**Stand-on zero-turn mower, 52-inch cut**

**Who and why**
- Landscape contractors mow many mid-sized lawns a day. They want to see the ground ahead, step off quickly and take little trailer space.
- The operator normally stands on the machine, but must also be able to walk close behind it.

**Cutting**
- Cut 1,320 mm wide, the trade's 52-inch class, with no strip left between blades.
- Cutting height 38 to 127 mm, in steps of 10 mm or less, set from the operator's place without tools. Hand force up to 220 N.
- Clippings leave at the right, under a guard.

**Driving**
- Turns on the spot. Speed is stepless, to at least 14 km/h ahead and 7 km/h astern.
- Carries an operator of up to 110 kg.
- At least 35 litres of petrol.

**Size and mass**
- Up to 450 kg without fuel and operator.
- Up to 2.3 m long, ready to ride. Passes a 1.7 m gate with the discharge guard out of the way.

**Safety**
- ANSI B71.4, including blade tips no faster than 96.5 m/s.
- Starts only with blades off, drive in neutral and parking brake set. Letting go of the controls stops blades and travel.

**Must fit**
- Our usual vertical-shaft V-twin: 18.6 kW at 3,600 rpm, 28.575 mm crankshaft with 6.35 mm key, four M10 bolts on a 180 mm square.
- Trade drive wheels: four 1/2-20 studs on a 101.6 mm circle.

**Environment**
- Outdoors all season: wet clippings, dust, fertiliser, kerbs, washing down.

**Volume and making**
- 3,000 a year.
- We cut, form, machine, press, weld and coat metal. Suppliers cover castings, forgings, extrusions, plastics, rubber, upholstery, springs, hydraulics and electrics.

The designer's answer:

**What the machine has to carry**

A 110 kg operator weighs 1,080 N; I design the standing place for 1,200 N, including at its rear edge. He stands behind the drive axle, so he also tries to lift the front. At the rear edge his moment is 110 kg × 0.61 m = 67 kg·m. The engine (60 kg at 0.36 m) and the deck (about 80 kg at 0.6 m) give 70 kg·m the other way, and casters and front beam add to that. The engine therefore sits ahead of the axle and the tank above it. Climbing slopes remains a test case. The operator's height adds to the tipping there, so the front beam carries a counterweight. The estimated 408 kg without it leaves 42 kg below the limit. I use three 12 mm steel plates of 740 × 165 mm, 34 kg in all, which at 1.19 m add 40 kg·m and leave 7 kg for what the scales may find. Whether that is enough, the slope test must show.

**Three blades in a short deck**

Two blades would each need to be 673 mm long for this width with a 25 mm overlap. To keep their tips apart, one must stand 200 mm ahead of the other, so they fill 870 mm fore and aft. Three 457 mm blades, the middle one 175 mm forward, fill 632 mm. The two-blade deck would use up nearly all the allowed length, so I take three.

Spindles 432 mm apart across the machine give 2 × 432 + 457 = 1,321 mm of cut and 25 mm of overlap. Their centres are 466 mm apart, which leaves 4.6 mm between passing blade corners, so the blades need no timing.

**One belt to a deck that moves**

The 160 mm clutch pulley drives 150 mm spindle pulleys at 3,840 rpm, or 92 m/s at the tips. At 30 m/s of belt speed, 18.6 kW is a pull of about 620 N. With 365 N on the slack side, one 5/8 inch aramid-cord belt must bear about 985 N, which its rating has yet to confirm. A sprung idler keeps the slack side tight, and a fixed idler increases the wrap on the middle pulley.

A deck fixed to the frame would keep this belt straight, but the height would then have to be set at all four wheels, with tools. I hang the deck instead, which slants the belt at the end heights. The electric clutch also brakes the blades when its current stops.

**Height from one lever**

A long lever turns two cross shafts, joined by a tie rod. Their 150 mm arms lift the deck on four hangers, and two struts locate it fore and aft. The lever rests on a pin in one of 15 holes, about 6 mm of cut apart. Slots in the hangers let the deck ride up as much as 50 mm over a bump without losing the setting, though less at the high settings, where stops on the frame end its rise; shorter slots level it. Two springs carry about a third of the raised deck and more of the lowered one.

**Steering with two wheels**

A gearbox with slipping belts gives steps, not stepless speed through neutral. Two hydrostatic drives do what is asked: at 167 rpm, a 508 mm tyre runs at 16 km/h. Each hand lever moves one pump through a rod. A 75 mm crank on a 55 mm pump arm turns 14.4 degrees at the lever into about 20 at the pump; astern the travel is half. A slot in the crank stops it on a steel bar, so the pump is not the stop. Sprung scissor arms return each lever to neutral, and a damper steadies it.

The wheels overhang the frame sides by about 190 mm. A plate tying the drives together underneath takes that moment off the sides.

**Standing on it, walking behind it**

A fixed platform would reach 640 mm behind the axle and keep a walking operator well back from the levers. Mine folds up to about 300 mm behind the axle and latches by itself. Down, it rests on two rubber bumpers. Its rim is 28 × 2.5 mm tube. With 1,200 N at the mat's rear edge, 362 mm behind the bumpers, the two tubes alone see 217 N·m each, or 185 MPa against a yield of 355.

**Letting go**

A released lever springs outward and, in neutral, locks in a notch and presses a switch. The starter needs both levers locked, the brake set and the blade switch off. The right lever holds the blade relay in; after a release the blade switch must be pushed off and pulled again. The parking brake sets the drives' own pawls.

**Making 3,000 a year**

- **Frame, tower and deck** are laser-cut and bent plate, box section and tube, mostly S355, welded in jigs and powder-coated. This asks for bend radii of at least one thickness, torch access and vents in closed sections. The deck is 5 mm plate with rolled skirts; a press tool for a shell this wide suits larger volumes. Shim washers take up scatter where weldments meet.
- **Blades**, 9,000 a year, justify a progressive die. They are 42CrMo4, hardened. Each wing is a corner bent up on a slant, so no notch weakens the bar.
- **Spindles** are turned C45 shafts with ground journals, in sand-cast iron housings that need draft and machining stock.
- **Pivot bolts** are one size throughout, 28 a machine, which suits cold heading.
- **The tank** is rotationally moulded polyethylene, with round corners and an even wall. **Belt covers** are injection-moulded with draft; **mat and deflector** are compression-moulded rubber.

Engine, drives, clutch, wheels, bearings, belts, pulleys, dampers, electrics and standard fasteners are bought.

**Order of assembly**

The welded, coated frame receives engine, idlers, drives, casters and counterweight, then pump belt, clutch, cross shafts, battery and tank. The finished deck comes up from below and is hung, belted and covered. The tower is lowered on with its controls, and its saddle holds the tank down. Levers, rods, platform, pad and drive wheels follow. Last come levelling, neutral and tracking.

**Check against the brief**

- **Cut:** met driving straight, 1,321 mm against 1,320, with 25 mm overlap. As the middle blade stands forward, turns tighter than about 3.5 m radius can leave a thin strip. Blades that clear each other always leave some there: up to the 4.6 mm between their corners when new, and 466 − 457 = 9 mm once these are worn round; does the buyer accept it?
- **Height range:** met as drawn, by an estimated 37.6 to 127.5 mm. Pin holes 3.6 degrees apart would give 88.7 mm of travel, 0.3 mm short of the 89 asked. Mine stand 3.65 degrees apart, and the catch's slot matches: 88.7 × 3.65 / 3.6 = 89.9 mm. That runs from 38.9 to 128.8, so the deck is let down 1.3 mm on its levelling slots. If the linkage's tolerances, still to be summed, eat the spare 0.9 mm, the holes must go further apart.
- **Steps and tools:** met, 15 settings about 6 mm apart, against 10, by lever and pin.
- **Lift force:** to be tested. About 530 N of raised deck is left to the hand, which needs roughly 160 N at the grip before friction, against 220.
- **Discharge:** met; a rubber deflector covers the right-hand chute.
- **Speed and turning:** turning is met, with each wheel driven separately. Speed is 16 and 8 km/h against 14 and 7, but tracking can take 5 %, and tyre squash and oil leakage more; the loaded speeds must be worked out.
- **Operator:** met for the static load on level ground; bumps, and slopes with the counterweight, are to be tested, and fatigue at the platform's welds calculated.
- **Walking behind:** met; the platform folds up and latches.
- **Fuel:** met, about 40 L against 35: 480 × 234 × 370 mm inside, less corners and beads.
- **Mass:** to be weighed. I estimate 443 kg, of which 408 kg without the counterweight, which may take only what the scales leave below 450 kg.
- **Length:** met, 1,925 mm with casters trailing and 2,055 mm with them swung forward, against 2,300.
- **Gate:** met, about 1,515 mm against 1,700 with the deflector folded up. Nothing latches it there against its spring, so it has to be held or tied. Tied and forgotten, it lets stones fly, and that need for safety is missed. A switch at its hinge must release the blade relay when it is up; the blades then stay off until they are switched on again. Two things have to be worked out: a place where the switch trips with the deflector folded up, but not each time it brushes a shrub, and a lead that follows the deck through its 90 mm of height and 50 mm of float.
- **Tip speed:** met at 3,600 rpm, 93 m/s at the blade corners against 96.5. The governor must hold the unloaded engine below 3,700 rpm.
- **Starting and letting go:** met in the circuit and linkage when both levers are let go; stopping times and the rest of ANSI B71.4 are to be tested.
- **Engine and wheel interfaces:** met: M10 on a 180 mm square, 28.575 mm bore, 6.35 mm key; four 1/2-20 studs on 101.6 mm.
- **Environment:** to be tested; most steel is coated or plated, and spindle bearings are sealed.
- **Volume:** the processes suit 3,000 a year; not costed.

Two weak spots stay open. At the end heights the long belt runs slant by up to an estimated 6.8 degrees, which will cost belt life; if the belt's maker rejects that angle, the spans must grow. And only the right hand holds the blades in: letting go with the left alone stops that wheel, not the blades. Unless the buyer agrees to this, the left lever needs a second contact in the relay's feed.

The model that follows still lacks the deflector switch. It must be in before release.

design.py (build123d, millimetres) builds the pieces and their assembly, and ends with product, the parts list, where each made piece names the folder of its shop programs. Its other words: bodies: what moves as one, the first standing still; joins: how the copies of a body hold; joints: a tree, each at 0 in the pose drawn; stops: copies that meet at the end of a range; loops: pins that close a linkage; couples: gears, screws, belts and cables; followers: pushed along until they touch; rolls: how it runs on the floor; springs: their two ends; cables: drawn only; order: each copy with the way it comes from, and how far; show: about six seconds of the product at work; along: threaded on before the wire is fixed; carries: the load of its use; yearly: how many are made in a year; spec: the ratings, loads, sizes and flows of such a product. Part 1 of 4:

FILE: design.py
from math import asin, atan2, cos, degrees, dist, radians, sin, tan

from build123d import *

# Stand-on mower: x runs to the operator's right, y forward from the drive axle.
# Pairs of numbers are (y, z) on upright plates and (x, y) on level ones; a third number is a radius.
# Of a left and a right copy, the left one comes first.

SIDES = (-1, 1)
SHEET, PLATE, BAR, SLAB = 3, 5, 8, 12
BEND_R = {SHEET: 3, PLATE: 5, BAR: 10}  # inside radii
PLAY = 0.25  # each side of a link
GRIP = 0.97  # rubber sleeves are made this much under size

# Pivots
PIVOT_D, PIVOT_HOLE, SHOULDER = 14, 14.3, BAR + 2 * PLAY
PIVOT_AF, PIVOT_HEAD, PIVOT_THREAD = 19, 7, SLAB
RELIEF = (7.7, 2)  # diameter and width, behind the M10 thread
BOSS_D, BOSS_L, SHORT_BOSS_L, BOSS_HOLE = 25, 32, 18, 25.3
POST_D, POST_REACH = 6, 26  # grooved pins for spring hooks
HUB_D, HUB_WALL, HUB_HOLE, AXIS_D = 30, 3, 30.3, 20
HUB_BORE, HUB_BUSH_L = HUB_D - 2 * HUB_WALL, 20
HUB_GAP, END_WASHER = 2.5, 4  # the gap takes a bush's flange and its play
END_TAP, END_DRILL = 22, 30  # M10 in the ends of shafts

# Frame
RAIL_X, SHIM = 265, 2  # where one weldment fits into another lies a washer; one more or one less takes up the welding's scatter
FRAME_X, TOWER_X = RAIL_X + PLATE, RAIL_X - SHIM  # outer faces
RAIL_W, RAIL_H, RAIL_WALL = 40, 60, 4
RAIL_Z, RAIL_START = 390, 70
ENGINE_Y, ENGINE_Z = 360, RAIL_Z + RAIL_H / 2 + BAR
ENGINE_BOLTS = [(x, ENGINE_Y + y) for x in (-90, 90) for y in (-90, 90)]  # 10 inch bolt circle
BED_X, RIB_SPAN, RIB_H = 240, 296, 35  # half the engine plate's width, and its two ribs
BED_NOSE = (205, 880)  # roofs the middle spindle and the idlers
GROMMET, GROMMET_D, CLIP, CLIP_HOLE = (205, 182), 30, (150, 800), 6.5  # for cables and hoses
BATTERY, POLE, POLE_SIZE = (196, 131, 160), (75, -45), (16, 16, 23)  # group U1
BATTERY_Y, BATTERY_TOP, STRAP_BOLT_X = 135, ENGINE_Z + SHEET + BATTERY[2], 136
FUSE, FUSE_HOLE = (55, BATTERY_Y + 30, BATTERY_TOP + 38), (16, 26)  # on the battery's strap, beside the plus post
BATTERY_CUSHION, TANK_CUSHION, CUSHION_T, SQUEEZED = (180, 36), (190, 50), 12, 8  # foam strips

# Casters
CASTER_X, CASTER_Y, CASTER_R, TRAIL = 420, 1185, 165, 65
FORK_W, FORK_TOP, SOCKET_D, SOCKET_Z = 140, 353, 65, 357
BEAM_L, COPE_R, VENT_D = 2 * CASTER_X - 54, SOCKET_D / 2 + 0.1, 6
WEIGHT, WEIGHTS, WEIGHT_X, WEIGHT_Z = (740, 165), 3, 200, RAIL_Z + RAIL_H / 2 + PLATE  # counterweight plates, on bosses that hold them clear of the welds
BORE, SEAT, RACE, THROAT = 25, 52, 15, 45  # 6205 bearings, in pairs, as in the spindles
FIXED_SEAT, FREE_SEAT = (SEAT - 0.01, RACE), (SEAT + 0.02, RACE + 0.3)  # bore and depth: K7 for the ring that takes the thrust, H7 for its mate
SPACER_D, SPACER_BORE, SOCKET_L, SOCKET_SEATS = 32, 26, 100, (FREE_SEAT, FIXED_SEAT)

# Wheels and drives
TYRE_R, TRACK = 254, 462
TREAD_ROWS, TREAD_CROWN, TREAD_STEP = 54, 340, 5.7  # seven ribs of lugs, so many degrees apart on the crown
HUB_X, STUD_CIRCLE, STUD_D = 430, 101.6, 12.7  # four 1/2-20 studs on a 4 inch circle
DRIVE_BOLTS = [(y, TYRE_R + z) for y in (-55, 55) for z in (-45, 45)]
TIE_Z, TIE_BOLTS = 165, [(110, -22), (110, 22)]
PUMP_X, PUMP_Y, PUMP_R, PUMP_BELT_Z = 120, 150, 60, 355
TRUNNION, PUMP_ARM = (PUMP_Y, 290), 55  # the swash plate's arm swings 20 degrees ahead
DRIVE_FACE, PAWL_AXIS = 158, (210, 268)  # the arm of the drive's own parking pawl
CRANK_D, CRANK_KEY = 28.575, 6.35  # 1-1/8 inch crankshaft end with a 1/4 inch key
CRANK_Z, CRANK_END = PUMP_BELT_Z + 21, 110  # its shoulder; it reaches through the clutch's pulley
CLUTCH_R, CLUTCH_H, CLUTCH_STOP = 80, 73, (-96, ENGINE_Y + 24)  # the belt goes on between the stop and the pulley
DECK_BELT, PUMP_BELT = (16, 11), (13, 8)  # 5/8 and 1/2 inch V-belts

# Tower and console
TOWER_REAR, TOWER_FRONT, TOWER_FOOT, TOWER_TOP = -170, 180, 565, 1050
TOWER_BOLTS = [(y, TOWER_FOOT + 32) for y in (-135, -70, 85)]
CONSOLE_Z = 1066
CONSOLE = [(-110.5, 980), (-110.5, 1045), (-76.5, CONSOLE_Z - SHEET / 2), (85, CONSOLE_Z - SHEET / 2), (176.5, 1025), (176.5, 945)]
WINDOW_X, WINDOW_Y = 172, (-57, 72)
PANEL_SCREWS, EARTH_SCREW = [(s * 141, -31) for s in SIDES], (245, -64)
THROTTLE, OIL_CAP, METER, BLADE_SWITCH, KEY = (-152, 42), (-82, 50), (27, 46), (87, 38), (134, 44)
OIL_TANK, OIL_TANK_X = (92, 56, 110), 18  # holds what the oil of both drives grows when hot; it lies beside the lever's ear
PANEL_HOLES = {THROTTLE: (18, 36), METER: (66, 26), BLADE_SWITCH: (22, 28), KEY: (26, 26), (0, -12): (240, 36)}
RELAY, RELAY_HOLE = (70, CONSOLE[-1][0] + SHEET / 2, 980), (30, 30)
BAR_D, BAR_WALL, GRIP_D = 20, 2, 28
REAR_BAR_Y, REAR_BAR = -45, [(195, 1155, 50), (TOWER_X - PLATE - BAR_D / 2, 1098, 50), (TOWER_X - PLATE - BAR_D / 2, 1025)]
FRONT_BAR_Y, FRONT_BAR = 100, [(182, 1123, 100), (TOWER_X + BAR_D / 2, 1052, 45), (TOWER_X + BAR_D / 2, 990)]
GUARD_Y, GUARD = 750, [(155, 295, 55), (155, 0)]
GUARD_D, GUARD_BOLT_X = 22, 100

# Drive levers
LEVER = [(41, 41), (87, 87, 45), (17, 170, 100), (-134, 211)]  # outward and up from its pivot
TILT_X, TILT_Z, TILT, TILT_GUIDE = 205, 985, 15, 45
FORWARD, REVERSE = 14.4, 7.2  # 16 and 8 km/h; a slot in each crank ends the travel
LEVER_BOLTS, LEVER_HOLE, BLOCK_L = [(19, 19), (33, 33)], 8.5, 42
LEVER_AXIS, LEVER_HUB_L = (33, 915), 190
CRANK_X, CRANK_L, HORN_L, STUD_HOLE = 182, 75, 135, 8.5
TRACKING = 4  # the rod's stud slides so far each way in its crank: 5 % of that wheel's speed
NEUTRAL_PIN, NEUTRAL_PIN_D, STOP_BAR = 52, 8, 83  # behind the axis; sprung scissors hold the crank's pin in line with the bar
SCISSOR_EYE, SET_COLLAR = (-122, 69), (32, 14)
DAMPER_FOOT, DAMPER_SHUT, DAMPER_STROKE = (156, 935), 136, 50
FOOT_POST, EAR_POST, PRESENCE, SWITCH_L = (0, -30), (-80, -30), (-75, 4), 34
PLUNGER_D, PRESSED, PLUNGER_SPARE = 9, 1.5, 1  # safety switches
BALL_RISE, BALL_SHANK, BALL_THREAD = 13, 30, 16.5  # DIN 71802 M8
EAR_Y = LEVER_AXIS[0] + HUB_D / 2
FOOT_Y = EAR_Y - SHOULDER / 2
LEVER_Y = FOOT_Y - (BAR + BAR_D) / 2
BALL_X, HORN = CRANK_X + BAR / 2 + BALL_RISE, (LEVER_AXIS[0], LEVER_AXIS[1] + HORN_L)
SCISSOR_X = [2 * HUB_GAP + LEVER_HUB_L - PLAY + k * (PLATE + PLAY) for k in range(3)]  # inner faces of upper arm, lower arm and collar
LEVER_SHAFTS = [LEVER_AXIS, (LEVER_AXIS[0] - STOP_BAR, LEVER_AXIS[1])]
ROD_TOP, ROD_FOOT = (LEVER_AXIS[0] + CRANK_L, LEVER_AXIS[1]), (TRUNNION[0] - PUMP_ARM, TRUNNION[1])
ROD_L, TOMMY_D, TOMMY_AT = round(dist(ROD_TOP, ROD_FOOT)) - 2 * (BALL_SHANK - 11), 3, 60

# Lean pad; places on it are (along its height, out of its back)
PAD_LEAN, PAD_TILT = 15, 4  # the knobs let it lean back by the second angle
PAD = Plane((0, -122, 1026), x_dir=(1, 0, 0), z_dir=(0, -cos(radians(PAD_LEAN)), sin(radians(PAD_LEAN))))
PAD_W, PAD_H, PAD_T = 532, 408, 56
PAD_CROWN, PAD_CORNER, PAD_EDGE, WELT_D = 12, 10, 20, 4
WELT_INSET = PAD_CORNER - (PAD_CORNER + WELT_D / 2 - 0.3) * sin(radians(45))  # the cord is drawn into the seam
BOARD, CLOTH, PAD_PILOT = 12, 1, 3.5
HANGER_AT, STRAP_AT, WING_X = -45, -352, 321
KNOB, PAD_PIVOT = (4, -30), (STRAP_AT, -28)
PAD_SCREW_X = (-200, 0, 200)
PAD_SCREWS = [(x, y) for y in (HANGER_AT, STRAP_AT) for x in PAD_SCREW_X]

# Platform
FLOOR_Z, LOOP_D, LOOP_WALL, CHEEK_X = 291, 28, 2.5, 287
LOOP_Z = FLOOR_Z + LOOP_D / 2
LOOP = [(315, -626, LOOP_Z), (346, -305, LOOP_Z), (306, -185, 500), (306, -115, 556)]
LOOP_RADII = [125, 60, 60]
TOE, TOE_SLOPE = (-263, FLOOR_Z - PLATE / 2), 55
BUMPER_X, BUMPER_AT, BUMPER_H = 98, 26, 20
FOLD_AXIS, FOLD_X, FOLD, LATCH = (-110, 475), CHEEK_X - SHEET - PLAY, 91.9, (-178, 440)
RAMP_AT, RAMP_W, RAMP_L, RAMP_MITRE = 150, 20, 23, 60  # pushes the latch's pin back as the platform folds up
MAT_T, MAT_FRONT, DIAMOND_PITCH = 6, -300, 49

# Fuel tank, 40 litres
TANK, TANK_Y, TRAY_Z = (490, 244, 380), -60, 350
TANK_Z, TANK_TOP = TRAY_Z + SQUEEZED, TRAY_Z + SQUEEZED + TANK[2]  # it touches only rubber and foam
TANK_R, TANK_WALL, TANK_FOOT_X = 40, 5, 150
TANK_BEADS = [(-1, 240), (1, 120), (1, 260)]  # rear or front, height
SIDE_BEADS, MOUNT_D = [TOWER_BOLTS[0][1] - TANK_Z, FOLD_AXIS[1] - TANK_Z], 45  # the beads leave room to swell beside bolts and bosses
NECK, NECK_D, NECK_L = Plane((-195, 0, 330), x_dir=(1, 0, 1), z_dir=(-1, 0, 1)), 60, 185
FILLER_D, PICKUP_X, PICKUP_D, PICKUP_H = 50, -120, 16, 34
GASKET_T, GASKET_SQUEEZE, LUG_RAMP = 6, 1.8, 2.2  # 50 N on the seal, 2 N m to turn the cap
CLAMP_Z, CLAMP_DROP, CLAMP_TONGUE = TANK_TOP + SQUEEZED, 105, (100, -55)
NICHE = 5  # in the tank's front, for the clamp's tongue: the battery lifts out between that and the engine
CLAMP_FACES = (TANK_Y - TANK[1] / 2, TANK_Y + TANK[1] / 2 - NICHE)

# Deck, at a cutting height of 82.5 mm, the middle of its range
DECK_Z, SKIRT_Z, CUT_Z, BELT_Z = 195, 66, 82.5, 270
SPINDLES, CHAMBER_R = [(-432, 540), (0, 715), (432, 540)], 238.5
EDGE_X, SKIRT_H = SPINDLES[2][0] + CHAMBER_R, DECK_Z - PLATE - SKIRT_Z
REAR_WALL = [(*SPINDLES[0], CHAMBER_R), (-165, 422, -47.5), (165, 422, -47.5), (*SPINDLES[2], CHAMBER_R)]
NOSE, LEFT_CORNER, RIGHT_CORNER = (*SPINDLES[1], 255), 780, 895
ROLLERS, ROLLER_Z, ROLLER_W = [(-530, 900), (0, 1040)], 101, 60
ROLLER_ROOF = [(-205, DECK_Z + 8 - ROLLER_Z), (-140, 139), (-60, 139)]
COVER_R, COVER_FLARE, COVER_FLANGE, COVER_H, SHUT_OFF = 132, 60, 22, 112, 4  # open edges lean so many degrees, for the mould
COVER_END = Plane.YZ.offset(-127).rotated((0, SHUT_OFF, 0))
COVER_SCREWS, COVER_WASHER = [(102, -102), (-105, 179), (-105, -179)], 1.6

# Blade drive: 92 m/s at the tips for 3600 rpm at the engine
BLADE, WING, WING_ANGLE = (457, 64), (140, 33), 35
BEVEL_L, BEVEL, LAND = 110, 30, 0.5
BLADE_TAP, BLADE_DRILL, BLADE_WASHER = 31, 40, 4  # M16, on a conical washer that it draws flat
HOUSING_D, FLANGE_D, FLANGE_T, FLANGE_Z, FLANGE_BOLT_R = 70, 140, 15, 75, 54
HOUSING_Z, HOUSING_L, HOUSING_SEATS = DECK_Z - FLANGE_Z, 120, (FIXED_SEAT, FREE_SEAT)
NOSE_Z, JOURNAL = CUT_Z + PLATE - HOUSING_Z, BORE + 0.01  # k5
PULLEY_R, PULLEY_HUB = 75, 35
KEY_W, KEY_H, KEY_L, KEY_Z, KEY_FLOOR = 8, 7, 25, HOUSING_L + 16, BORE / 2 - 4  # DIN 6885 A
IDLER_R, IDLER_ARM, IDLER_RISE, IDLER_HUB = 50, 110, 32, 42
ARM_EYES = [(150, 0), (IDLER_ARM, 72)]  # for the springs of the deck's arm and the pumps'
ARM_HUB_L, ARM_HUB_BORE, ARM_POST_L = 120, 22, 130  # both arms swing on long bushed hubs, on posts under the engine plate
ARM_HUB_Z = ENGINE_Z - BAR - HUB_GAP - ARM_HUB_L
DECK_IDLER, DECK_IDLER_WAY, FIXED_IDLER = (-30, 515), -67, (100, 600)  # 158 degrees of wrap on the clutch, 126 on the middle spindle
STAND_D, STAND_L, STAND_TAP, STAND_DRILL = 40, BELT_Z - IDLER_RISE - DECK_Z + PLATE, 27, 35
PUMP_IDLER, PUMP_IDLER_WAY = (105, 291), -90

# Chute and deflector
CHUTE_X, CHUTE_TOP, CHUTE_BAFFLE = EDGE_X + PLATE / 2, 235, (626, 532)
HINGE_X, HINGE_Y, HINGE_Z = 690, (688, 886), 245.5
HINGE_WALL, HINGE_L = 1.5, HINGE_Y[1] - HINGE_Y[0]  # the sleeve that the hinge bolt clamps
FLAP_Z, FLAP_HEM, FLAP_T, FLAP_UP = 212, 90, 6, 105.5
FLAP_BOLTS = [(740, y) for y in (587, 640, 735, 845)]
FLAP_ROWS = [(675, 415, 935, 0), (800, 415, 935, 0), (920, 425, 905, 22), (1100, 465, 870, 85)]  # x, rear, front, droop
COIL_R, COIL_WIRE, COIL_TURNS, COIL_PITCH = 9, 3, 24, 3.5
COIL_LEGS, COIL_DIP = (30, 60), 14.8
COIL_L = COIL_PITCH * (COIL_TURNS - COIL_DIP / 360)

# Deck linkage
ARM_X, SHAFT_D, SHAFT_FLATS, BUSH_D = 274, 25, 18, 30
FACE_X = ARM_X + SLAB / 2
SHAFT_END, LUG_X = FACE_X - 0.5, FACE_X - BAR
BRAKE_SHAFT_Y, SHAFT_YS = 250, (490, 950)
ARM_HANGER, ARM_ROD, ARM_TIE, ARM_SPRING = (-150, 0), (-182, 10), (0, 125), (36, 80)
LUG_Z, LUG_STRUT, STRUT_Y = 225, (-35, -13), 100
HANGER_BOLTS, LEVELLING, FLOAT = (90, 120), 6, 50  # slots level the deck, and let it ride over bumps
DECK_STOP, STOP_Z = (125, 520), BELT_Z - 25  # on each side of the sprung idler: level or tilted, the deck stays short of it
ANCHOR_H, LIFT_ANCHOR = 22, (238, 840)

# Lift lever
LIFT_AXIS, LIFT_X, LIFT_HUB_L, LIFT_LEAN = (-35, 840), 335, 84, 58
LIFT_START, LIFT_L, LIFT_D, LIFT_WALL = 10, 425, 25, 3
LIFT_SHAFT_L, LEVER_SHAFT_L = 2 * (TOWER_X + HUB_GAP) + LIFT_HUB_L, 2 * TOWER_X - PLATE
LIFT_CRANK, STOP_ARM, STOP_W = (66, 102), 45, 24
PIN_D, PIN_ROWS, STEP, STEPS = 10, (145, 167), 3.65, range(-7, 8)  # a step is about 1/4 inch of cut; levelled 1.3 mm down, the deck cuts from 38 to 127 mm
LOWEST, HIGHEST = STEP * STEPS[0], STEP * STEPS[-1]
CATCH_R, CATCH_DROP, CATCH_SPARE, CATCH_PIN_D, CATCH_SLOT = 112, 10, 2, 12, 12.6
CATCH_ROD_D, CATCH_ROD_L, CATCH_TAIL = 18, 351, 20
POINTER, POINTER_AT = (30, 28), (-12, 146)  # a tab on the lever's back, beside the height plate
HEIGHT_X, HEIGHT_BOSSES = TOWER_X + BOSS_L + SHIM, [(-68, 940), (160, 872)]

# Parking brake
BRAKE_AXIS, BRAKE_LEAN, BRAKE_SWING, BRAKE_L = (110, 900), 22, 55, 295
BRAKE_X, BRAKE_GUIDE, BRAKE_CRANK = FACE_X - SLAB + PLATE, 84, (34, 45)
DETENT_R, DETENT_BALL, DETENT_HOLE, DETENT_DROP = 48, 10, 8, 2  # 30 N at the grip lift the ball out
FINGER_CRANK, FINGER_POST, FRAME_POST = (-70, 0), (-100, 0), (BRAKE_SHAFT_Y - 100, RAIL_Z - 80)

SPRINGS = {  # wire, outside, coils, free length, fitted length
    "Lift spring": (4.5, 36, 34, 220, 315),  # the pair carries a third of the raised deck, three quarters of the lowered one
    "Deck spring": (4.5, 30, 32, 195, 266),  # 365 N in the belt's slack side, enough for 19 kW
    "Pump spring": (3.5, 25, 22, 124, 155),  # 240 N
    "Neutral spring": (2, 18, 34, 100, 135),  # 5 N m hold each lever in neutral
    "Return spring": (1.4, 12, 30, 63, 85.5),
    "Catch spring": (1.4, 16, 20, 122, 77),
}
CUT, COMMON, BASE = Mode.SUBTRACT, Mode.INTERSECT, (Align.CENTER, Align.CENTER, Align.MIN)
X, Y, Z = Vector(1, 0, 0), Vector(0, 1, 0), Vector(0, 0, 1)


def polar(r, angle, at=(0, 0)):
    return at[0] + r * cos(radians(angle)), at[1] + r * sin(radians(angle))


def plus(a, b):
    return a[0] + b[0], a[1] + b[1]


def slope(a, b):
    return degrees(atan2(b[1] - a[1], b[0] - a[0]))


def on_pad(spot):
    return tuple(PAD.from_local_coords((0, *spot)))[1:]


PIN_HOLES = [polar(PIN_ROWS[k % 2], STOP_ARM + k * STEP - degrees(asin((STOP_W + PIN_D) / 2 / PIN_ROWS[k % 2])), LIFT_AXIS) for k in STEPS]
LATCH_HOLE = polar(dist(FOLD_AXIS, LATCH), slope(FOLD_AXIS, LATCH) - FOLD, FOLD_AXIS)
LUGS = [(y + ARM_HANGER[0], LUG_Z) for y in SHAFT_YS]
STRUT = (STRUT_Y, LUG_Z + LUG_STRUT[1]), plus(LUGS[0], LUG_STRUT)
TIE_ROD = [plus((y, RAIL_Z), ARM_TIE) for y in SHAFT_YS]
LIFT_ROD = plus((SHAFT_YS[0], RAIL_Z), ARM_ROD), plus(LIFT_AXIS, LIFT_CRANK)
BRAKE_ROD = plus((BRAKE_SHAFT_Y, RAIL_Z), FINGER_CRANK), plus(BRAKE_AXIS, BRAKE_CRANK)
BRAKE_BOSSES, DETENT = [BRAKE_AXIS, polar(BRAKE_GUIDE, -90, BRAKE_AXIS)], polar(DETENT_R, -90, BRAKE_AXIS)
BRAKE_SWITCH = polar(57, -17, BRAKE_AXIS)  # pressed in the last 5 degrees, past dead centre
ARM_AXES = [polar(-IDLER_ARM, DECK_IDLER_WAY, DECK_IDLER), polar(-IDLER_ARM, PUMP_IDLER_WAY, PUMP_IDLER)]
FLANGE_BOLTS = [polar(FLANGE_BOLT_R, 45 + 90 * k) for k in range(4)]
DECK_SCREWS = [plus(SPINDLES[1 + s], (s * x, s * y)) for s in SIDES for x, y in COVER_SCREWS]
STUDS = [polar(STUD_CIRCLE / 2, 45 + 90 * k) for k in range(4)]
TOE_PLANE = Plane((0, *TOE), x_dir=X, z_dir=(0, *polar(1, TOE_SLOPE + 90)))


# Features that many pieces share


def bent(points, radii, close=False):
    """A line through the points, with rounded corners."""
    with BuildLine() as line:
        FilletPolyline(*points, radius=radii, close=close)
    return line.wire()


def wrap(circles, close=True):
    """A line drawn taut, anticlockwise, round circles (x, y, r); it passes behind those with a negative r."""
    pairs = list(zip(circles, circles[1:] + circles[:close]))
    ways = [slope(a, b) - degrees(asin((b[2] - a[2]) / dist(a[:2], b[:2]))) for a, b in pairs]
    with BuildLine() as line:
        for (a, b), way, onward in zip(pairs, ways, ways[1:] + ways[:1]):
            run = Line(polar(a[2], way - 90, a), polar(b[2], way - 90, b))
            if b[2]:
                TangentArc(run @ 1, polar(b[2], onward - 90, b), tangent=run % 1)
    return line.wire()


def lobes(*circles):
    add(Face(wrap(circles)))


def outline(*points, mode=Mode.ADD):
    """A polygon; a third number rounds that corner."""
    add(Face(bent([p[:2] for p in points], [sum(p[2:]) for p in points], True)), mode=mode)


def mirrored(half):
    return [(-p[0], *p[1:]) for p in half[::-1]] + list(half)


def folded(points, t):
    """The section of a sheet that is bent at the points."""
    trace(bent(points, BEND_R[t] + t / 2), t)


def holes(d, *points):
    with Locations(*points):
        Circle(d / 2, mode=CUT)

def arc_slot(r, start, sweep, width, at=(0, 0)):
    SlotArc(Edge.make_three_point_arc(*(polar(r, start + sweep * k / 2, at) for k in range(3))), width, mode=CUT)


def keyed_hole():
    """Takes the two flats at the end of a cross shaft."""
    add(Circle(SHAFT_D / 2 + 0.15, mode=Mode.PRIVATE) & Rectangle(SHAFT_D + 1, SHAFT_FLATS + 0.2, mode=Mode.PRIVATE), mode=CUT)


def at(point, way=Z):
    return Plane(tuple(point), z_dir=way).location


def rod(d, length, start=(0, 0, 0), way=Z, mode=Mode.ADD):
    with Locations(at(start, way)):
        Cylinder(d / 2, length, align=BASE, mode=mode)


def block(size, base=(0, 0, 0), mode=Mode.ADD):
    with Locations(base):
        Box(*size, align=BASE, mode=mode)


def turned(*points, mode=Mode.ADD):
    """Revolves an outline of (r, z) about Z."""
    with BuildSketch(Plane.XZ) as section:
        outline(*points)
    revolve(section.sketch, Axis.Z, mode=mode)


def blind_thread(d, pitch, tapped, drilled, mouth, way):
    core = (d - pitch) / 2
    rod(d, tapped, mouth, way, CUT)
    rod(2 * core, drilled - 0.6 * core, mouth, way, CUT)
    with Locations(at(Vector(mouth) + way * drilled, -way)):
        Cone(0, core, 0.6 * core, align=BASE, mode=CUT)

def upright(points):
    """The centre line of a tube that is bent in the XZ plane."""
    return bent([(p[0], 0, p[1]) for p in points], [p[2] for p in points[1:-1]])


def tube(path, d, wall):
    with BuildSketch(Plane(path @ 0, z_dir=path % 0)) as section:
        Circle(d / 2)
        Circle(d / 2 - wall, mode=CUT)
    sweep(section.sketch, path)


def make_sleeve(d, bore, length):
    with BuildPart() as p:
        rod(d, length)
        rod(bore, length, mode=CUT)
    return p.part


def make_spring(name):
    wire, d, _, _, fitted = SPRINGS[name]
    return make_sleeve(d, d - 2 * wire, fitted)


# Frame


def make_frame_side():
    with BuildPart() as p:
        with BuildSketch(Plane.YZ):
            outline((-260, 263, 10), (-150, 185, 20), (140, 185, 20), (200, 335, 30), (284, 360, 10), (284, 428, 10), (TOWER_FRONT, 480, 40),
                    (TOWER_FRONT, 630, 10), (TOWER_REAR, 630, 10), (TOWER_REAR, 565, 20), (*polar(95, RAMP_AT, FOLD_AXIS), 4),
                    (*polar(48.5, RAMP_AT, FOLD_AXIS), 10), (-152, 417, 20))
            with Locations((0, TYRE_R - 50)):
                SlotCenterToCenter(100, 74, rotation=90, mode=CUT)
            holes(11, *DRIVE_BOLTS, *TOWER_BOLTS)
            holes(12.5, LATCH_HOLE)
            holes(BOSS_HOLE, STRUT[0], FOLD_AXIS)
            holes(42, (BRAKE_SHAFT_Y, RAIL_Z))
            holes(POST_D, FRAME_POST)
        extrude(amount=PLATE / 2, both=True)
    return p.part


def make_latch_ramp():
    half = RAMP_W / 2
    with BuildPart() as p:
        with BuildSketch(Plane.XZ):
            outline((-half, 0), (half, 0), *[(x, RAMP_L + x * tan(radians(RAMP_MITRE))) for x in (half, -half)])
        extrude(amount=half, both=True)
    return p.part


def box_section():
    RectangleRounded(RAIL_W, RAIL_H, 2 * RAIL_WALL)
    RectangleRounded(RAIL_W - 2 * RAIL_WALL, RAIL_H - 2 * RAIL_WALL, RAIL_WALL, mode=CUT)


def make_rail():
    with BuildPart() as p:
        with BuildSketch(Plane.XZ.offset(-RAIL_START)):
            box_section()
        extrude(amount=CASTER_Y - RAIL_W / 2 - RAIL_START, dir=Y)
        for y in (BRAKE_SHAFT_Y, *SHAFT_YS):
            rod(BUSH_D, RAIL_W, (-RAIL_W / 2, y, 0), X, CUT)
    return p.part


def make_front_beam():
    with BuildPart() as p:
        with BuildSketch(Plane.YZ):
            box_section()
        extrude(amount=BEAM_L / 2, both=True)
        with GridLocations(2 * CASTER_X, 0, 2, 1):
            Cylinder(COPE_R, RAIL_H, mode=CUT)
        rod(VENT_D, RAIL_H, way=-Z, mode=CUT)
        for s in SIDES:
            rod(BOSS_HOLE, RAIL_H, (s * WEIGHT_X, 0, 0), mode=CUT)
    return p.part


def make_counterweight():
    with BuildPart() as p:
        with BuildSketch():
            RectangleRounded(*WEIGHT, 20)
            holes(11, *mirrored([(WEIGHT_X, 0)]))
        extrude(amount=SLAB)
    return p.part


def make_engine_plate():
    with BuildPart() as p:
        with BuildSketch():
            outline(*mirrored([(BED_X, RAIL_START, 10), (BED_X, GUARD_Y + 30, 10), (BED_NOSE[0], GUARD_Y + 60, 10), (*BED_NOSE, 20)]))
            holes(70, (0, ENGINE_Y))
            holes(11, *ENGINE_BOLTS)
            with Locations(*mirrored([(BALL_X, RAIL_START)])):
                SlotOverall(114, 52, rotation=90, mode=CUT)  # control rods
            holes(GROMMET_D, *mirrored([GROMMET]))
            holes(AXIS_D + 0.3, *ARM_AXES)
            holes(8, *mirrored([(STRAP_BOLT_X, BATTERY_Y), (GUARD_BOLT_X, GUARD_Y)]))
        extrude(amount=-BAR)
    return p.part


def make_engine_rib():
    """Spans the plate from rail to rail, so that it rings well above the engine's speed."""
    with BuildPart() as p:
        with BuildSketch(Plane.XZ):
            outline(*mirrored([(BED_X + 0.5, 0), (BED_X + 0.5, -BAR), (BED_X + 16, -BAR), (BED_X + 16, 12, 5), (180, RIB_H, 20)]))
        extrude(amount=PLATE / 2, both=True)
    return p.part


def make_tank_tray():
    """Its sloping rear wall is the cross member that the platform's bumpers rest on."""
    foot = polar(-8, TOE_SLOPE, polar(BUMPER_H + PLATE, TOE_SLOPE - 90, TOE))
    crest = polar((TRAY_Z - PLATE / 2 - foot[1]) / sin(radians(TOE_SLOPE)), TOE_SLOPE, foot)
    with BuildPart() as p:
        with BuildSketch(Plane.YZ):
            folded([polar(55, TOE_SLOPE - 90, foot), foot, crest, (50, crest[1])], PLATE)
        extrude(amount=RAIL_X, both=True)
        for s in SIDES:
            rod(MOUNT_D, PLATE, (s * TANK_FOOT_X, 0, TRAY_Z), -Z, CUT)
    return p.part


def make_drive_tie():
    """Joins the undersides of the drives, and so takes the overhung wheels' moment off the frame sides."""
    with BuildPart() as p:
        with BuildSketch():
            RectangleRounded(2 * TIE_BOLTS[0][0] + 50, 84, 10)
            holes(12, *mirrored(TIE_BOLTS))
        extrude(amount=-PLATE)
    return p.part


def make_spring_anchor():
    with BuildPart() as p:
        with BuildSketch(Plane.YZ):
            lobes((-20, 0, 0), (20, 0, 0), (0, ANCHOR_H, 13))
            holes(10, (0, ANCHOR_H))
        extrude(amount=BAR / 2, both=True)
    return p.part


def make_clutch_stop():
    with BuildPart() as p:
        with BuildSketch(Plane.YZ):
            outline(*mirrored([(10, STOP_Z - ENGINE_Z + BAR, 4), (10, -85, 10), (25, 0)]))
        extrude(amount=BAR / 2, both=True)
    return p.part


def make_pivot_bolt():
    """Shoulder bolt; its origin is the face that seats on the tapped piece."""
    with BuildPart() as p:
        rod(10, PIVOT_THREAD - RELIEF[1], (0, 0, -PIVOT_THREAD))
        rod(*RELIEF, way=-Z)
        rod(PIVOT_D, SHOULDER)
        with BuildSketch(Plane.XY.offset(SHOULDER)):
            RegularPolygon(PIVOT_AF / 2, 6, major_radius=False)
        extrude(amount=PIVOT_HEAD)
    return p.part


def make_battery_tray():
    with BuildPart() as p:
        for plane, width, length in ((Plane.XZ, BATTERY[0], BATTERY[1]), (Plane.YZ, BATTERY[1], BATTERY[0])):
            half = (width + SHEET) / 2 + 0.5
            with BuildSketch(plane):
                folded(mirrored([(half, SHEET / 2), (half, 22)]), SHEET)
            extrude(amount=length / 2 - 12, both=True)
    return p.part


def make_battery_strap():
    half, top = (BATTERY[0] + SHEET) / 2 + 1, BATTERY_TOP - ENGINE_Z + SQUEEZED + SHEET / 2
    x, y, z = Vector(FUSE) - (0, BATTERY_Y + SHEET / 2, ENGINE_Z)
    with BuildPart() as p:
        with BuildSketch(Plane.XZ):
            folded(mirrored([(half, top), (half + 14, SHEET / 2), (STRAP_BOLT_X + 15, SHEET / 2)]), SHEET)
        extrude(amount=20, both=True)
        with BuildSketch(Plane.YZ.offset(x)):
            folded([(0, top), (y, top), (y, z + 22)], SHEET)
        extrude(amount=18, both=True)
        with Locations((x, y, z)):
            Box(FUSE_HOLE[0], 3 * SHEET, FUSE_HOLE[1], mode=CUT)
        for s in SIDES:
            rod(9, SHEET, (s * STRAP_BOLT_X, 0, 0), mode=CUT)
    return p.part


def hoop_line(half):
    return upright(mirrored(half))


def make_hoop(half, d):
    with BuildPart() as p:
        tube(hoop_line(half), d, BAR_WALL)
    return p.part


def make_guard_foot():
    with BuildPart() as p:
        with BuildSketch():
            RectangleRounded(2 * GUARD[0][0] + 46, 46, 10)
            holes(9, *mirrored([(GUARD_BOLT_X, 0), GUARD[-1]]))
        extrude(amount=BAR)
    return p.part


# Casters


def bearing_seats(length, seats):
    """The outline of a bore with a seat at each end, from the top down."""
    upper, lower = [[(THROAT / 2, depth), (d / 2, depth), (d / 2, SEAT + 1 - d), (SEAT / 2 + 0.5, 0)] for d, depth in seats]
    return [(r, length - z) for r, z in upper[::-1]] + lower


def make_caster_socket():
    with BuildPart() as p:
        turned((SOCKET_D / 2, 0), (SOCKET_D / 2, SOCKET_L), *bearing_seats(SOCKET_L, SOCKET_SEATS))
    return p.part


def journal(d, z):
    """Outline of a bearing journal from 0 to z, with an M20 end above it."""
    return [(d / 2, 0), (d / 2, z - 1), (d / 2 - 1, z), (10, z), (10, z + 26), (8, z + 28), (0, z + 28)]


COLLAR = FORK_TOP - SOCKET_Z
STEM = [(0, COLLAR - SLAB), (BORE / 2, COLLAR - SLAB), (BORE / 2, COLLAR), (16, COLLAR), (16, 0), *journal(BORE, SOCKET_L - 3)]


def make_caster_stem():
    with BuildPart() as p:
        turned(*STEM)
    return p.part


def make_fork_crown():
    with BuildPart() as p:
        with BuildSketch():
            RectangleRounded(FORK_W + 4 * BAR, 100, 10)
            holes(BORE + 0.3, (0, 0))
        extrude(amount=-SLAB)
    return p.part


def make_fork_leg():
    top, low = FORK_TOP - SLAB, CASTER_R - 22
    with BuildPart() as p:
        with BuildSketch(Plane.YZ):
            outline((45, top), (-45, top), (-45, 295, 30), (-TRAIL - 33, low, 18), (17 - TRAIL, low, 22), (45, 295, 30))
            holes(12.5, (-TRAIL, CASTER_R))
        extrude(amount=BAR / 2, both=True)
    return p.part


# Tower and console


def make_tower_side(side):
    with BuildPart() as p:
        with BuildSketch(Plane.YZ):
            outline((TOWER_REAR, TOWER_FOOT, 10), (TOWER_FRONT, TOWER_FOOT, 10), (TOWER_FRONT, 1026, 10), (122, TOWER_TOP, 10),
                    (-15, TOWER_TOP, 10), (-30, CONSOLE_Z, 10), (-77, CONSOLE_Z, 6), (-112, 1046, 6), (-112, 985, 20), (TOWER_REAR, 770, 20))
            with Locations((LEVER_Y, TOWER_TOP), (FRONT_BAR_Y, TOWER_TOP + 4)):
                RectangleRounded(BAR_D + 4, 54, 8, mode=CUT)  # the rear notch locks the drive lever in neutral
            with Locations((0, TOWER_FOOT)):
                SlotOverall(496, 74, rotation=90, mode=CUT)  # filler neck and fuel level
            holes(12.5, *TOWER_BOLTS, on_pad(KNOB))  # for the weld nuts' pilots
            holes(CLIP_HOLE, CLIP)
            holes(AXIS_D + 0.3, LIFT_AXIS)
            if side > 0:
                holes(PIN_D + 0.6, *PIN_HOLES)
                holes(AXIS_D + 0.3, *LEVER_SHAFTS)
            else:
                holes(11, *LEVER_SHAFTS)
                holes(BOSS_HOLE, *BRAKE_BOSSES)
                holes(12, BRAKE_SWITCH)
                holes(16, DETENT)
        extrude(amount=PLATE / 2, both=True)
    return p.part


def make_console():
    with BuildPart() as p:
        with BuildSketch(Plane.YZ):
            folded(CONSOLE, SHEET)
        extrude(amount=TOWER_X - PLATE, both=True)
        with BuildSketch(Plane.XY.offset(CONSOLE_Z)):
            for s in SIDES:
                outline((s * TOWER_X, WINDOW_Y[0]), (s * 195, WINDOW_Y[0], 3), (s * 195, -36, 3), (s * WINDOW_X, -36, 6),
                        (s * WINDOW_X, WINDOW_Y[1], 6), (s * TOWER_X, WINDOW_Y[1]))
            for spot, size in PANEL_HOLES.items():
                with Locations(spot):
                    Rectangle(*size)
            with Locations(OIL_CAP):
                Circle(16.25)
            with Locations(*PANEL_SCREWS, EARTH_SCREW):
                Circle(4)
        extrude(amount=-SHEET, mode=CUT)
        with Locations(*[Pos(s * TOWER_X, *CONSOLE[3]) * Rot(slope(*CONSOLE[3:5]), 0, 0) for s in SIDES]):
            Box(64, 64, 30, mode=CUT)  # clears the front bar
        with Locations(RELAY):
            Box(RELAY_HOLE[0], 3 * SHEET, RELAY_HOLE[1], mode=CUT)
    return p.part


def make_control_panel():
    with BuildPart() as p:
        with BuildSketch():
            outline(*mirrored([(166, -44, 6), (160, 18, 6)]))
            holes(6.6, *PANEL_SCREWS)
        extrude(amount=SHEET)
    return p.part


def make_tank_clamp():  # a saddle that holds the tank down, fore and aft
    rear, front = [y + s * (SQUEEZED + SHEET / 2) for s, y in zip(SIDES, CLAMP_FACES)]
    with BuildPart() as p:
        with BuildSketch(Plane.YZ):
            folded([(rear, -CLAMP_DROP), (rear, SHEET / 2), (front, SHEET / 2), (front, -CLAMP_DROP)], SHEET)
        extrude(amount=TOWER_X - PLATE, both=True)
        with BuildSketch():
            outline(*mirrored([(TOWER_X, rear - SHEET), (TOWER_X, CLAMP_TONGUE[1]), (*CLAMP_TONGUE, 20), (CLAMP_TONGUE[0], front + SHEET)]))
        extrude(amount=2 * CLAMP_DROP, both=True, mode=COMMON)
    return p.part


def make_foam_strip(size):
    with BuildPart() as p:
        with BuildSketch():
            RectangleRounded(*size, 5)
        extrude(amount=-CUSHION_T)
    return p.part


def make_tower_shaft(length):
    with BuildPart() as p:
        rod(AXIS_D, length, way=-Z)
        blind_thread(10, 1.5, END_TAP, END_DRILL, (0, 0, 0), -Z)
    return p.part


def make_lever_ear():
    crank = CRANK_X - BAR / 2 - TILT_X
    with BuildPart() as p:
        with BuildSketch(Plane.XZ):
            outline((-88, -45, 10), (-60, -85, 10), (crank, -85), (crank, -41), (20, -41, 10), (20, 22, 20), (-88, 22, 15))
            holes(10, (0, 0), (-TILT_GUIDE, 0))
            holes(POST_D, EAR_POST)
            holes(12, PRESENCE)
        extrude(amount=SLAB / 2, both=True)
    return p.part


def make_lever_crank():
    """The rod hangs on its arm and the damper on its horn; the slot in its tail stops on the bar."""
    with BuildPart() as p:
        with BuildSketch(Plane.YZ):
            lobes((0, 0, 25), (CRANK_L + TRACKING, 0, 13), (-2, 42, -14), (0, HORN_L, 12), (-22, 40, 20))
            lobes((0, 0, 25), *[(*polar(-STOP_BAR, angle), 21) for angle in (-REVERSE, FORWARD)])
            holes(HUB_HOLE, (0, 0))
            holes(STUD_HOLE, (0, HORN_L))
            holes(NEUTRAL_PIN_D, (-NEUTRAL_PIN, 0))
            SlotCenterPoint((CRANK_L, 0), (CRANK_L + TRACKING, 0), STUD_HOLE, mode=CUT)
            arc_slot(STOP_BAR, 180 - REVERSE, REVERSE + FORWARD, AXIS_D + 0.4)
        extrude(amount=BAR / 2, both=True)
    return p.part


def make_scissor_arm():  # its stepped edge lies on the crank's pin and on the bar at once
    pin, bar, (y, z) = NEUTRAL_PIN_D / 2, AXIS_D / 2, SCISSOR_EYE
    with BuildPart() as p:
        with BuildSketch(Plane.YZ):
            Circle(19)
            outline((0, -14), (12 - NEUTRAL_PIN, pin, 8), (-NEUTRAL_PIN - 10, pin, 3), (13 - STOP_BAR, bar, 3), (-STOP_BAR - 15, bar, 6),
                    (y + 20, z - 8, 5), (y - 9, z - 8, 6), (y - 9, z + 10, 8), (y + 34, z + 10, 20), (y + 38, 32, 15), (0, 17))
            holes(AXIS_D + 0.3, (0, 0))
            holes(6, SCISSOR_EYE)
        extrude(amount=PLATE / 2, both=True)
    return p.part


def make_damper_tab():
    wall = CONSOLE[-1][0] - SHEET / 2 - DAMPER_FOOT[0]
    with BuildPart() as p:
        with BuildSketch(Plane.YZ):
            lobes((0, 0, 13), (wall, 15, 0), (wall, 65, 0))
            holes(STUD_HOLE, (0, 0))
        extrude(amount=BAR / 2, both=True)
    return p.part


def make_lever_foot():
    """Its slot ends the lever's swing; swung out, its tail presses the lever's switch."""
    with BuildPart() as p:
        with BuildSketch(Plane.XZ):
            lobes((*FOOT_POST, 12), (*LEVER_BOLTS[1], 12), (-44, 10, 18), (-75, 2, 7))
            holes(PIVOT_HOLE, (0, 0))
            holes(POST_D, FOOT_POST)
            holes(8, *LEVER_BOLTS)
            arc_slot(TILT_GUIDE, 180, -TILT, PIVOT_HOLE)
        extrude(amount=BAR / 2, both=True)
    return p.part


def make_drive_lever():
    with BuildPart() as p:
        tube(upright(LEVER), BAR_D, BAR_WALL)
    return p.part


def make_lever_block():  # the lever's solid end, which its bolts clamp to the foot
    with BuildPart() as p:
        block((BAR_D, BAR_D, BLOCK_L))
        for spot in LEVER_BOLTS:
            rod(LEVER_HOLE, BAR_D, (0, -BAR_D / 2, dist(LEVER[0], spot)), Y, CUT)
    return p.part


def make_control_rod():  # threaded right and left: turned by a pin in its hole, it sets neutral
    with BuildPart() as p:
        Cylinder(4, ROD_L)
        rod(TOMMY_D, 8, (-4, 0, TOMMY_AT - ROD_L / 2), X, CUT)
    return p.part


# Lean pad


def cushion_line(inset, start):
    top, foot, face, edge = -inset, inset - PAD_H, PAD_T - inset, PAD_EDGE - inset
    return bent([(top, start), (top, face), (-PAD_H / 2, face + PAD_CROWN), (foot, face), (foot, start)], [edge, 2500, edge])


def make_cushion(inset, start):
    """Crowned over its height, with a tight seam round each side."""
    line = cushion_line(inset, start)
    with BuildPart() as p:
        with BuildSketch(Plane.YZ):
            add(Face(Wire([*line.edges(), Edge.make_line(line @ 1, line @ 0)])))
        extrude(amount=PAD_W / 2 - inset, both=True)
        fillet(p.edges().filter_by(Axis.X, reverse=True).filter_by_position(Axis.Z, start + 1, 2 * PAD_T), PAD_CORNER - inset)
    return p.part

def make_pad_welt():
    path = Plane.YZ * cushion_line(WELT_INSET, 0)
    with BuildPart() as p:
        with BuildSketch(Plane(path @ 0, z_dir=path % 0)):
            Circle(WELT_D / 2)
        sweep(path=path)
    return p.part


def make_pad_foam():
    return make_cushion(CLOTH, BOARD)


def make_pad_cover():
    with BuildPart() as p:
        add(make_cushion(0, 0))
        add(make_cushion(CLOTH, 0), mode=CUT)
    return p.part


def make_pad_board():
    with BuildPart() as p:
        with BuildSketch():
            with Locations((0, -PAD_H / 2)):
                RectangleRounded(PAD_W - 2 * CLOTH, PAD_H - 2 * CLOTH, PAD_CORNER - CLOTH)
            holes(PAD_PILOT, *PAD_SCREWS)
        extrude(amount=BOARD)
    return p.part

def make_pad_hanger():
    """The knobs clamp its slotted ears to the tower."""
    half, swing = RAIL_X + SHEET / 2, dist(PAD_PIVOT, KNOB)
    with BuildPart() as p:
        with BuildSketch(Plane.XZ):
            folded(mirrored([(half, -SHEET / 2), (half, -75)]), SHEET)
        extrude(amount=100, both=True)
        with BuildSketch(Plane.YZ):
            outline((HANGER_AT + 20, 0), (HANGER_AT - 20, 0), (HANGER_AT - 20, -30, 10), (-25, -70, 10), (26, -70, 18), (26, -14, 14),
                    (HANGER_AT + 20, -14, 4))
            arc_slot(swing, slope(PAD_PIVOT, KNOB), -PAD_TILT, 10.6, PAD_PIVOT)
        extrude(amount=PAD_W, both=True, mode=COMMON)
        for x in PAD_SCREW_X:
            rod(5.5, SHEET, (x, HANGER_AT, 0), -Z, CUT)
    return p.part


def make_pad_strap():
    half = WING_X - SHEET / 2
    with BuildPart() as p:
        with BuildSketch(Plane.XZ.offset(-STRAP_AT)):
            folded(mirrored([(half, -SHEET / 2), (half, -48)]), SHEET)
        extrude(amount=26, both=True)
        rod(10.5, 2 * WING_X, (-WING_X, *PAD_PIVOT), X, CUT)
        for x in PAD_SCREW_X:
            rod(5.5, SHEET, (x, STRAP_AT, 0), -Z, CUT)
    return p.part


def make_pad_arm():
    """It floats on its pivot's shoulder, which takes up the welding's scatter."""
    near, far = TOWER_X + PLATE / 2, WING_X + SHOULDER / 2
    with BuildPart() as p:
        with BuildSketch():
            folded([(near, 142), (near, 108), (far, 30), (far, -36)], PLATE)
        extrude(amount=35, both=True)
        fillet(p.edges().filter_by(Axis.X).group_by(Axis.Y)[0], 28)
        rod(PIVOT_HOLE, 2 * PLATE, (WING_X, 0, 0), X, CUT)
    return p.part


# Platform


def loop_line():
    return bent(mirrored(LOOP), LOOP_RADII[::-1] + LOOP_RADII)


def make_platform_loop():
    with BuildPart() as p:
        tube(loop_line(), LOOP_D, LOOP_WALL)
    return p.part


def make_platform_floor():
    with BuildPart() as p:
        with BuildSketch(Plane.XY.offset(FLOOR_Z)):
            outline(*mirrored([(*LOOP[0][:2], LOOP_RADII[0]), (LOOP[1][0], -290, 10)]))
        extrude(amount=-PLATE)
        with BuildSketch(Plane.YZ):
            folded([(-300, TOE[1]), TOE, polar(20, TOE_SLOPE, TOE)], PLATE)
        extrude(amount=255, both=True)
        with BuildSketch(TOE_PLANE):
            outline(*mirrored([(CHEEK_X, 14), (CHEEK_X, 88), (245, 88, 15), (226.5, 76), (226.5, 56, 2), (221.5, 56, 2), (221.5, 76)]))
            holes(9, *mirrored([(BUMPER_X, BUMPER_AT)]))
        extrude(amount=PLATE / 2, both=True)
    return p.part


def make_cheek(side):
    """Carries the pivot, and on the right the latch; the loop's rising arm lies on its flange."""
    rise = slope(LOOP[1][1:], LOOP[2][1:])
    flange = Plane((0, *polar((LOOP_D + PLATE) / 2, rise - 90, LOOP[1][1:])), x_dir=X, z_dir=(0, *polar(1, rise + 90)))
    web = CHEEK_X + PLATE / 2
    with BuildPart() as p:
        with BuildSketch(Plane(flange.origin, x_dir=X, z_dir=-flange.y_dir)):
            folded([(web, -110), (web, 0), (350, 0)], PLATE)
        extrude(amount=-280)
        with BuildSketch(flange):
            outline((CHEEK_X, 6), (348, 6), (314, 215), (314, 280), (CHEEK_X, 280))
        extrude(amount=120, both=True, mode=COMMON)
        with BuildSketch(Plane(flange.origin, x_dir=flange.y_dir, z_dir=X)):
            outline((6, 5), (6, -40, 8), (100, -45, 30), (225, -105, 25), (275, -100, 25), (275, -14, 5), (212, -14, 3), (212, 5))
        extrude(amount=400, mode=COMMON)
        rod(18, PLATE, (CHEEK_X, *FOLD_AXIS), X, CUT)
        if side > 0:
            rod(16, PLATE, (CHEEK_X, *LATCH), X, CUT)
        else:
            mirror(about=Plane.YZ, mode=Mode.REPLACE)
    return p.part


def make_mat():
    inset = LOOP_D / 2 + 2
    spots = [(DIAMOND_PITCH * k / 2, MAT_FRONT - 28 - DIAMOND_PITCH * row / 2, row) for row in range(11) for k in range(row % 2 - 12, 13, 2)]
    with BuildPart() as diamond:
        with BuildSketch():
            outline((-15, 0), (0, -3.5), (15, 0), (0, 3.5))
        extrude(amount=1.5, taper=20)
    with BuildPart() as p:
        with BuildSketch():
            outline(*mirrored([(LOOP[0][0] - inset + 1, LOOP[0][1] + inset, LOOP_RADII[0] - inset), (LOOP[1][0] - inset, MAT_FRONT, 30)]))
            holes(10, *mirrored([(50, MAT_FRONT), (150, MAT_FRONT)]))
        extrude(amount=MAT_T)
        add([Pos(x, y, MAT_T) * Rot(0, 0, 45 if row % 2 else -45) * diamond.part for x, y, row in spots if abs(x) - y < 805])
    return p.part


# Fuel tank


def make_tank_form(wall):
    """The tank's outside, or with a wall the room in it."""
    with BuildPart() as p:
        block([v - 2 * wall for v in TANK], (0, TANK_Y, wall))
        fillet(p.edges(), TANK_R - wall)
        for s, z in TANK_BEADS:
            rod(60 + 2 * wall, TANK[0], (-TANK[0] / 2, TANK_Y + s * (TANK[1] / 2 + 24), z), X, CUT)  # stiffening beads
        for x, z in mirrored([(TANK[0] / 2 + 18, z) for z in SIDE_BEADS]):
            rod(60 + 2 * wall, TANK[1], (x, TANK_Y - TANK[1] / 2, z), Y, CUT)
        with BuildSketch(Plane.XY.offset(TANK_BEADS[-1][1])), Locations((0, CLAMP_FACES[1] - wall)):
            outline(*mirrored([(CLAMP_TONGUE[0], 0, 20), (CLAMP_TONGUE[0] + 60, 15)]))
        extrude(amount=TANK[2], mode=CUT)  # the niche
        with Locations(*mirrored([(TANK_FOOT_X, 0, wall - 10)])):
            Cone(12 - 0.4 * wall, 22 - 0.4 * wall, 10, align=BASE)  # feet
        with Locations(NECK):
            rod(NECK_D - 2 * wall, NECK_L - wall)
            fillet(p.edges(Select.NEW), 4 + wall)
        if not wall:
            with BuildSketch(*[NECK * Pos(0, 0, NECK_L - 14) * Rot(0, 0, way) * Plane.YZ.location for way in (0, 180)]):
                outline((-9, 0, 1), (0, 0), (9, LUG_RAMP, 1), (9, 5, 1), (-9, 5, 1))
            extrude(amount=NECK_D / 2 + 3)  # ramped bayonet lugs
    return p.part


def make_tank():
    with BuildPart() as p:
        add(make_tank_form(0))
        add(make_tank_form(TANK_WALL), mode=CUT)
        rod(FILLER_D, 2 * TANK_WALL, NECK.offset(NECK_L).origin, -NECK.z_dir, CUT)
        rod(PICKUP_D, 2 * TANK_WALL, (PICKUP_X, 0, TANK[2]), -Z, CUT)
    return p.part


# Deck lift and parking brake


def make_cross_shaft():
    with BuildPart() as p:
        rod(SHAFT_D, SHAFT_END, way=X)
        for z in (SHAFT_FLATS / 2, -SHAFT_FLATS / 2 - 5):
            block((SLAB, SHAFT_D, 5), (ARM_X, 0, z), CUT)
        blind_thread(10, 1.5, END_TAP, END_DRILL, (SHAFT_END, 0, 0), -X)
        mirror(about=Plane.YZ)
    return p.part


def make_lift_arm():
    with BuildPart() as p:
        with BuildSketch(Plane.YZ):
            lobes((0, 0, 25), (*ARM_SPRING, 15), (*ARM_TIE, 15), (-55, 62, -35), (*ARM_ROD, 15), (*ARM_HANGER, 15))
            keyed_hole()
            holes(10, ARM_HANGER, ARM_ROD, ARM_TIE)
            holes(11, ARM_SPRING)
        extrude(amount=SLAB / 2, both=True)
    return p.part


def make_link(length):
    with BuildPart() as p:
        with BuildSketch(Plane.YZ):
            lobes((0, 0, 15), (length, 0, 15))
            holes(PIVOT_HOLE, (0, 0), (length, 0))
        extrude(amount=BAR / 2, both=True)
    return p.part


def make_hanger():
    with BuildPart() as p:
        with BuildSketch(Plane.YZ):
            lobes((0, 0, 15), (HANGER_BOLTS[1] + LEVELLING, 0, 15))
            SlotCenterPoint((FLOAT / 2, 0), (0, 0), PIVOT_HOLE, mode=CUT)
            for y in HANGER_BOLTS:
                SlotCenterPoint((y, 0), (y + LEVELLING, 0), 8.5, mode=CUT)
        extrude(amount=BAR / 2, both=True)
    return p.part


def make_hanger_foot():
    with BuildPart() as p:
        with BuildSketch(Plane.YZ):
            lobes((HANGER_BOLTS[0], 0, 15), (RAIL_Z - LUG_Z, 0, 15))
            holes(PIVOT_HOLE, (RAIL_Z - LUG_Z, 0))
            holes(8, *[(y, 0) for y in HANGER_BOLTS])
        extrude(amount=BAR / 2, both=True)
    return p.part


def make_lift_crank():
    """Its long arm rests on the height pin."""
    with BuildPart() as p:
        with BuildSketch(Plane.YZ):
            lobes((0, 0, 26), (*polar(100, STOP_ARM), STOP_W / 2), (*LIFT_CRANK, 15))
            lobes(*[(*spot, STOP_W / 2) for spot in ((0, 0), polar(PIN_ROWS[1] + 2, STOP_ARM), polar(14, STOP_ARM + 90))])
            holes(HUB_HOLE, (0, 0))
            holes(10, LIFT_CRANK)
        extrude(amount=SLAB / 2, both=True)
    return p.part


def make_lift_lever():
    with BuildPart() as p:
        add(Pos(0, 0, LIFT_START) * make_sleeve(LIFT_D, LIFT_D - 2 * LIFT_WALL, LIFT_L - LIFT_START))
        with BuildSketch(Plane.YZ):
            Circle(HUB_D / 2)
            SlotCenterPoint((0, CATCH_R + (CATCH_DROP - CATCH_SPARE) / 2), (0, CATCH_R + CATCH_DROP), CATCH_SLOT)
        extrude(amount=LIFT_D, both=True, mode=CUT)
    return p.part


def make_height_pointer():
    with BuildPart() as p:
        with BuildSketch(Plane.XZ):
            RectangleRounded(*POINTER, 3)
        extrude(amount=PLATE)
    return p.part


def make_catch_rod():
    """Its upper end is the thumb button."""
    with BuildPart() as p:
        rod(CATCH_ROD_D, CATCH_ROD_L, (0, 0, -CATCH_TAIL))
        chamfer(p.edges().filter_by(GeomType.CIRCLE), 1)
        Cylinder(CATCH_PIN_D / 2, CATCH_ROD_D + 1, rotation=(0, 90, 0), mode=CUT)
    return p.part


def make_height_plate():
    """The catch runs in its arc and springs into the notch for transport."""
    with BuildPart() as p:
        with BuildSketch(Plane.YZ):
            outline((-88, 915, 10), (25, 862, 15), (185, 850, 20), (152, 960, 60), (60, 1020, 80), (-30, 990, 20), (-88, 955, 20))
            arc_slot(CATCH_R - 1.5, LIFT_LEAN + LOWEST + 0.5, HIGHEST - LOWEST - 1, CATCH_SLOT + 3, LIFT_AXIS)
            SlotCenterPoint(*(polar(CATCH_R + r, LIFT_LEAN + HIGHEST, LIFT_AXIS) for r in (6, 0)), CATCH_SLOT, mode=CUT)
            holes(PIN_D + 0.6, *PIN_HOLES)
            holes(11, *HEIGHT_BOSSES)
        extrude(amount=BAR)
    return p.part


def make_brake_lever():
    """Pulled back, its crank passes dead centre ten degrees before the slot ends; a ball holds it at both ends."""
    with BuildPart() as p:
        with BuildSketch(Plane.YZ):
            lobes((0, 0, 22), (*BRAKE_CRANK, 21))
            lobes((0, 0, 22), *[(*polar(BRAKE_GUIDE, -90 - BRAKE_SWING * k / 2), 18) for k in (2, 1, 0)])
            lobes((0, 0, 14), (*polar(BRAKE_L - 125, BRAKE_LEAN), 11))
            lobes((0, 0, 11), (*polar(BRAKE_L - 11, BRAKE_LEAN), 11))
            holes(PIVOT_HOLE, (0, 0))
            holes(BOSS_HOLE, BRAKE_CRANK)
            holes(DETENT_HOLE, polar(DETENT_R, -90), polar(DETENT_R, -90 - BRAKE_SWING))
            arc_slot(BRAKE_GUIDE, -90, -BRAKE_SWING, PIVOT_HOLE)
        extrude(amount=BAR / 2, both=True)
    return p.part
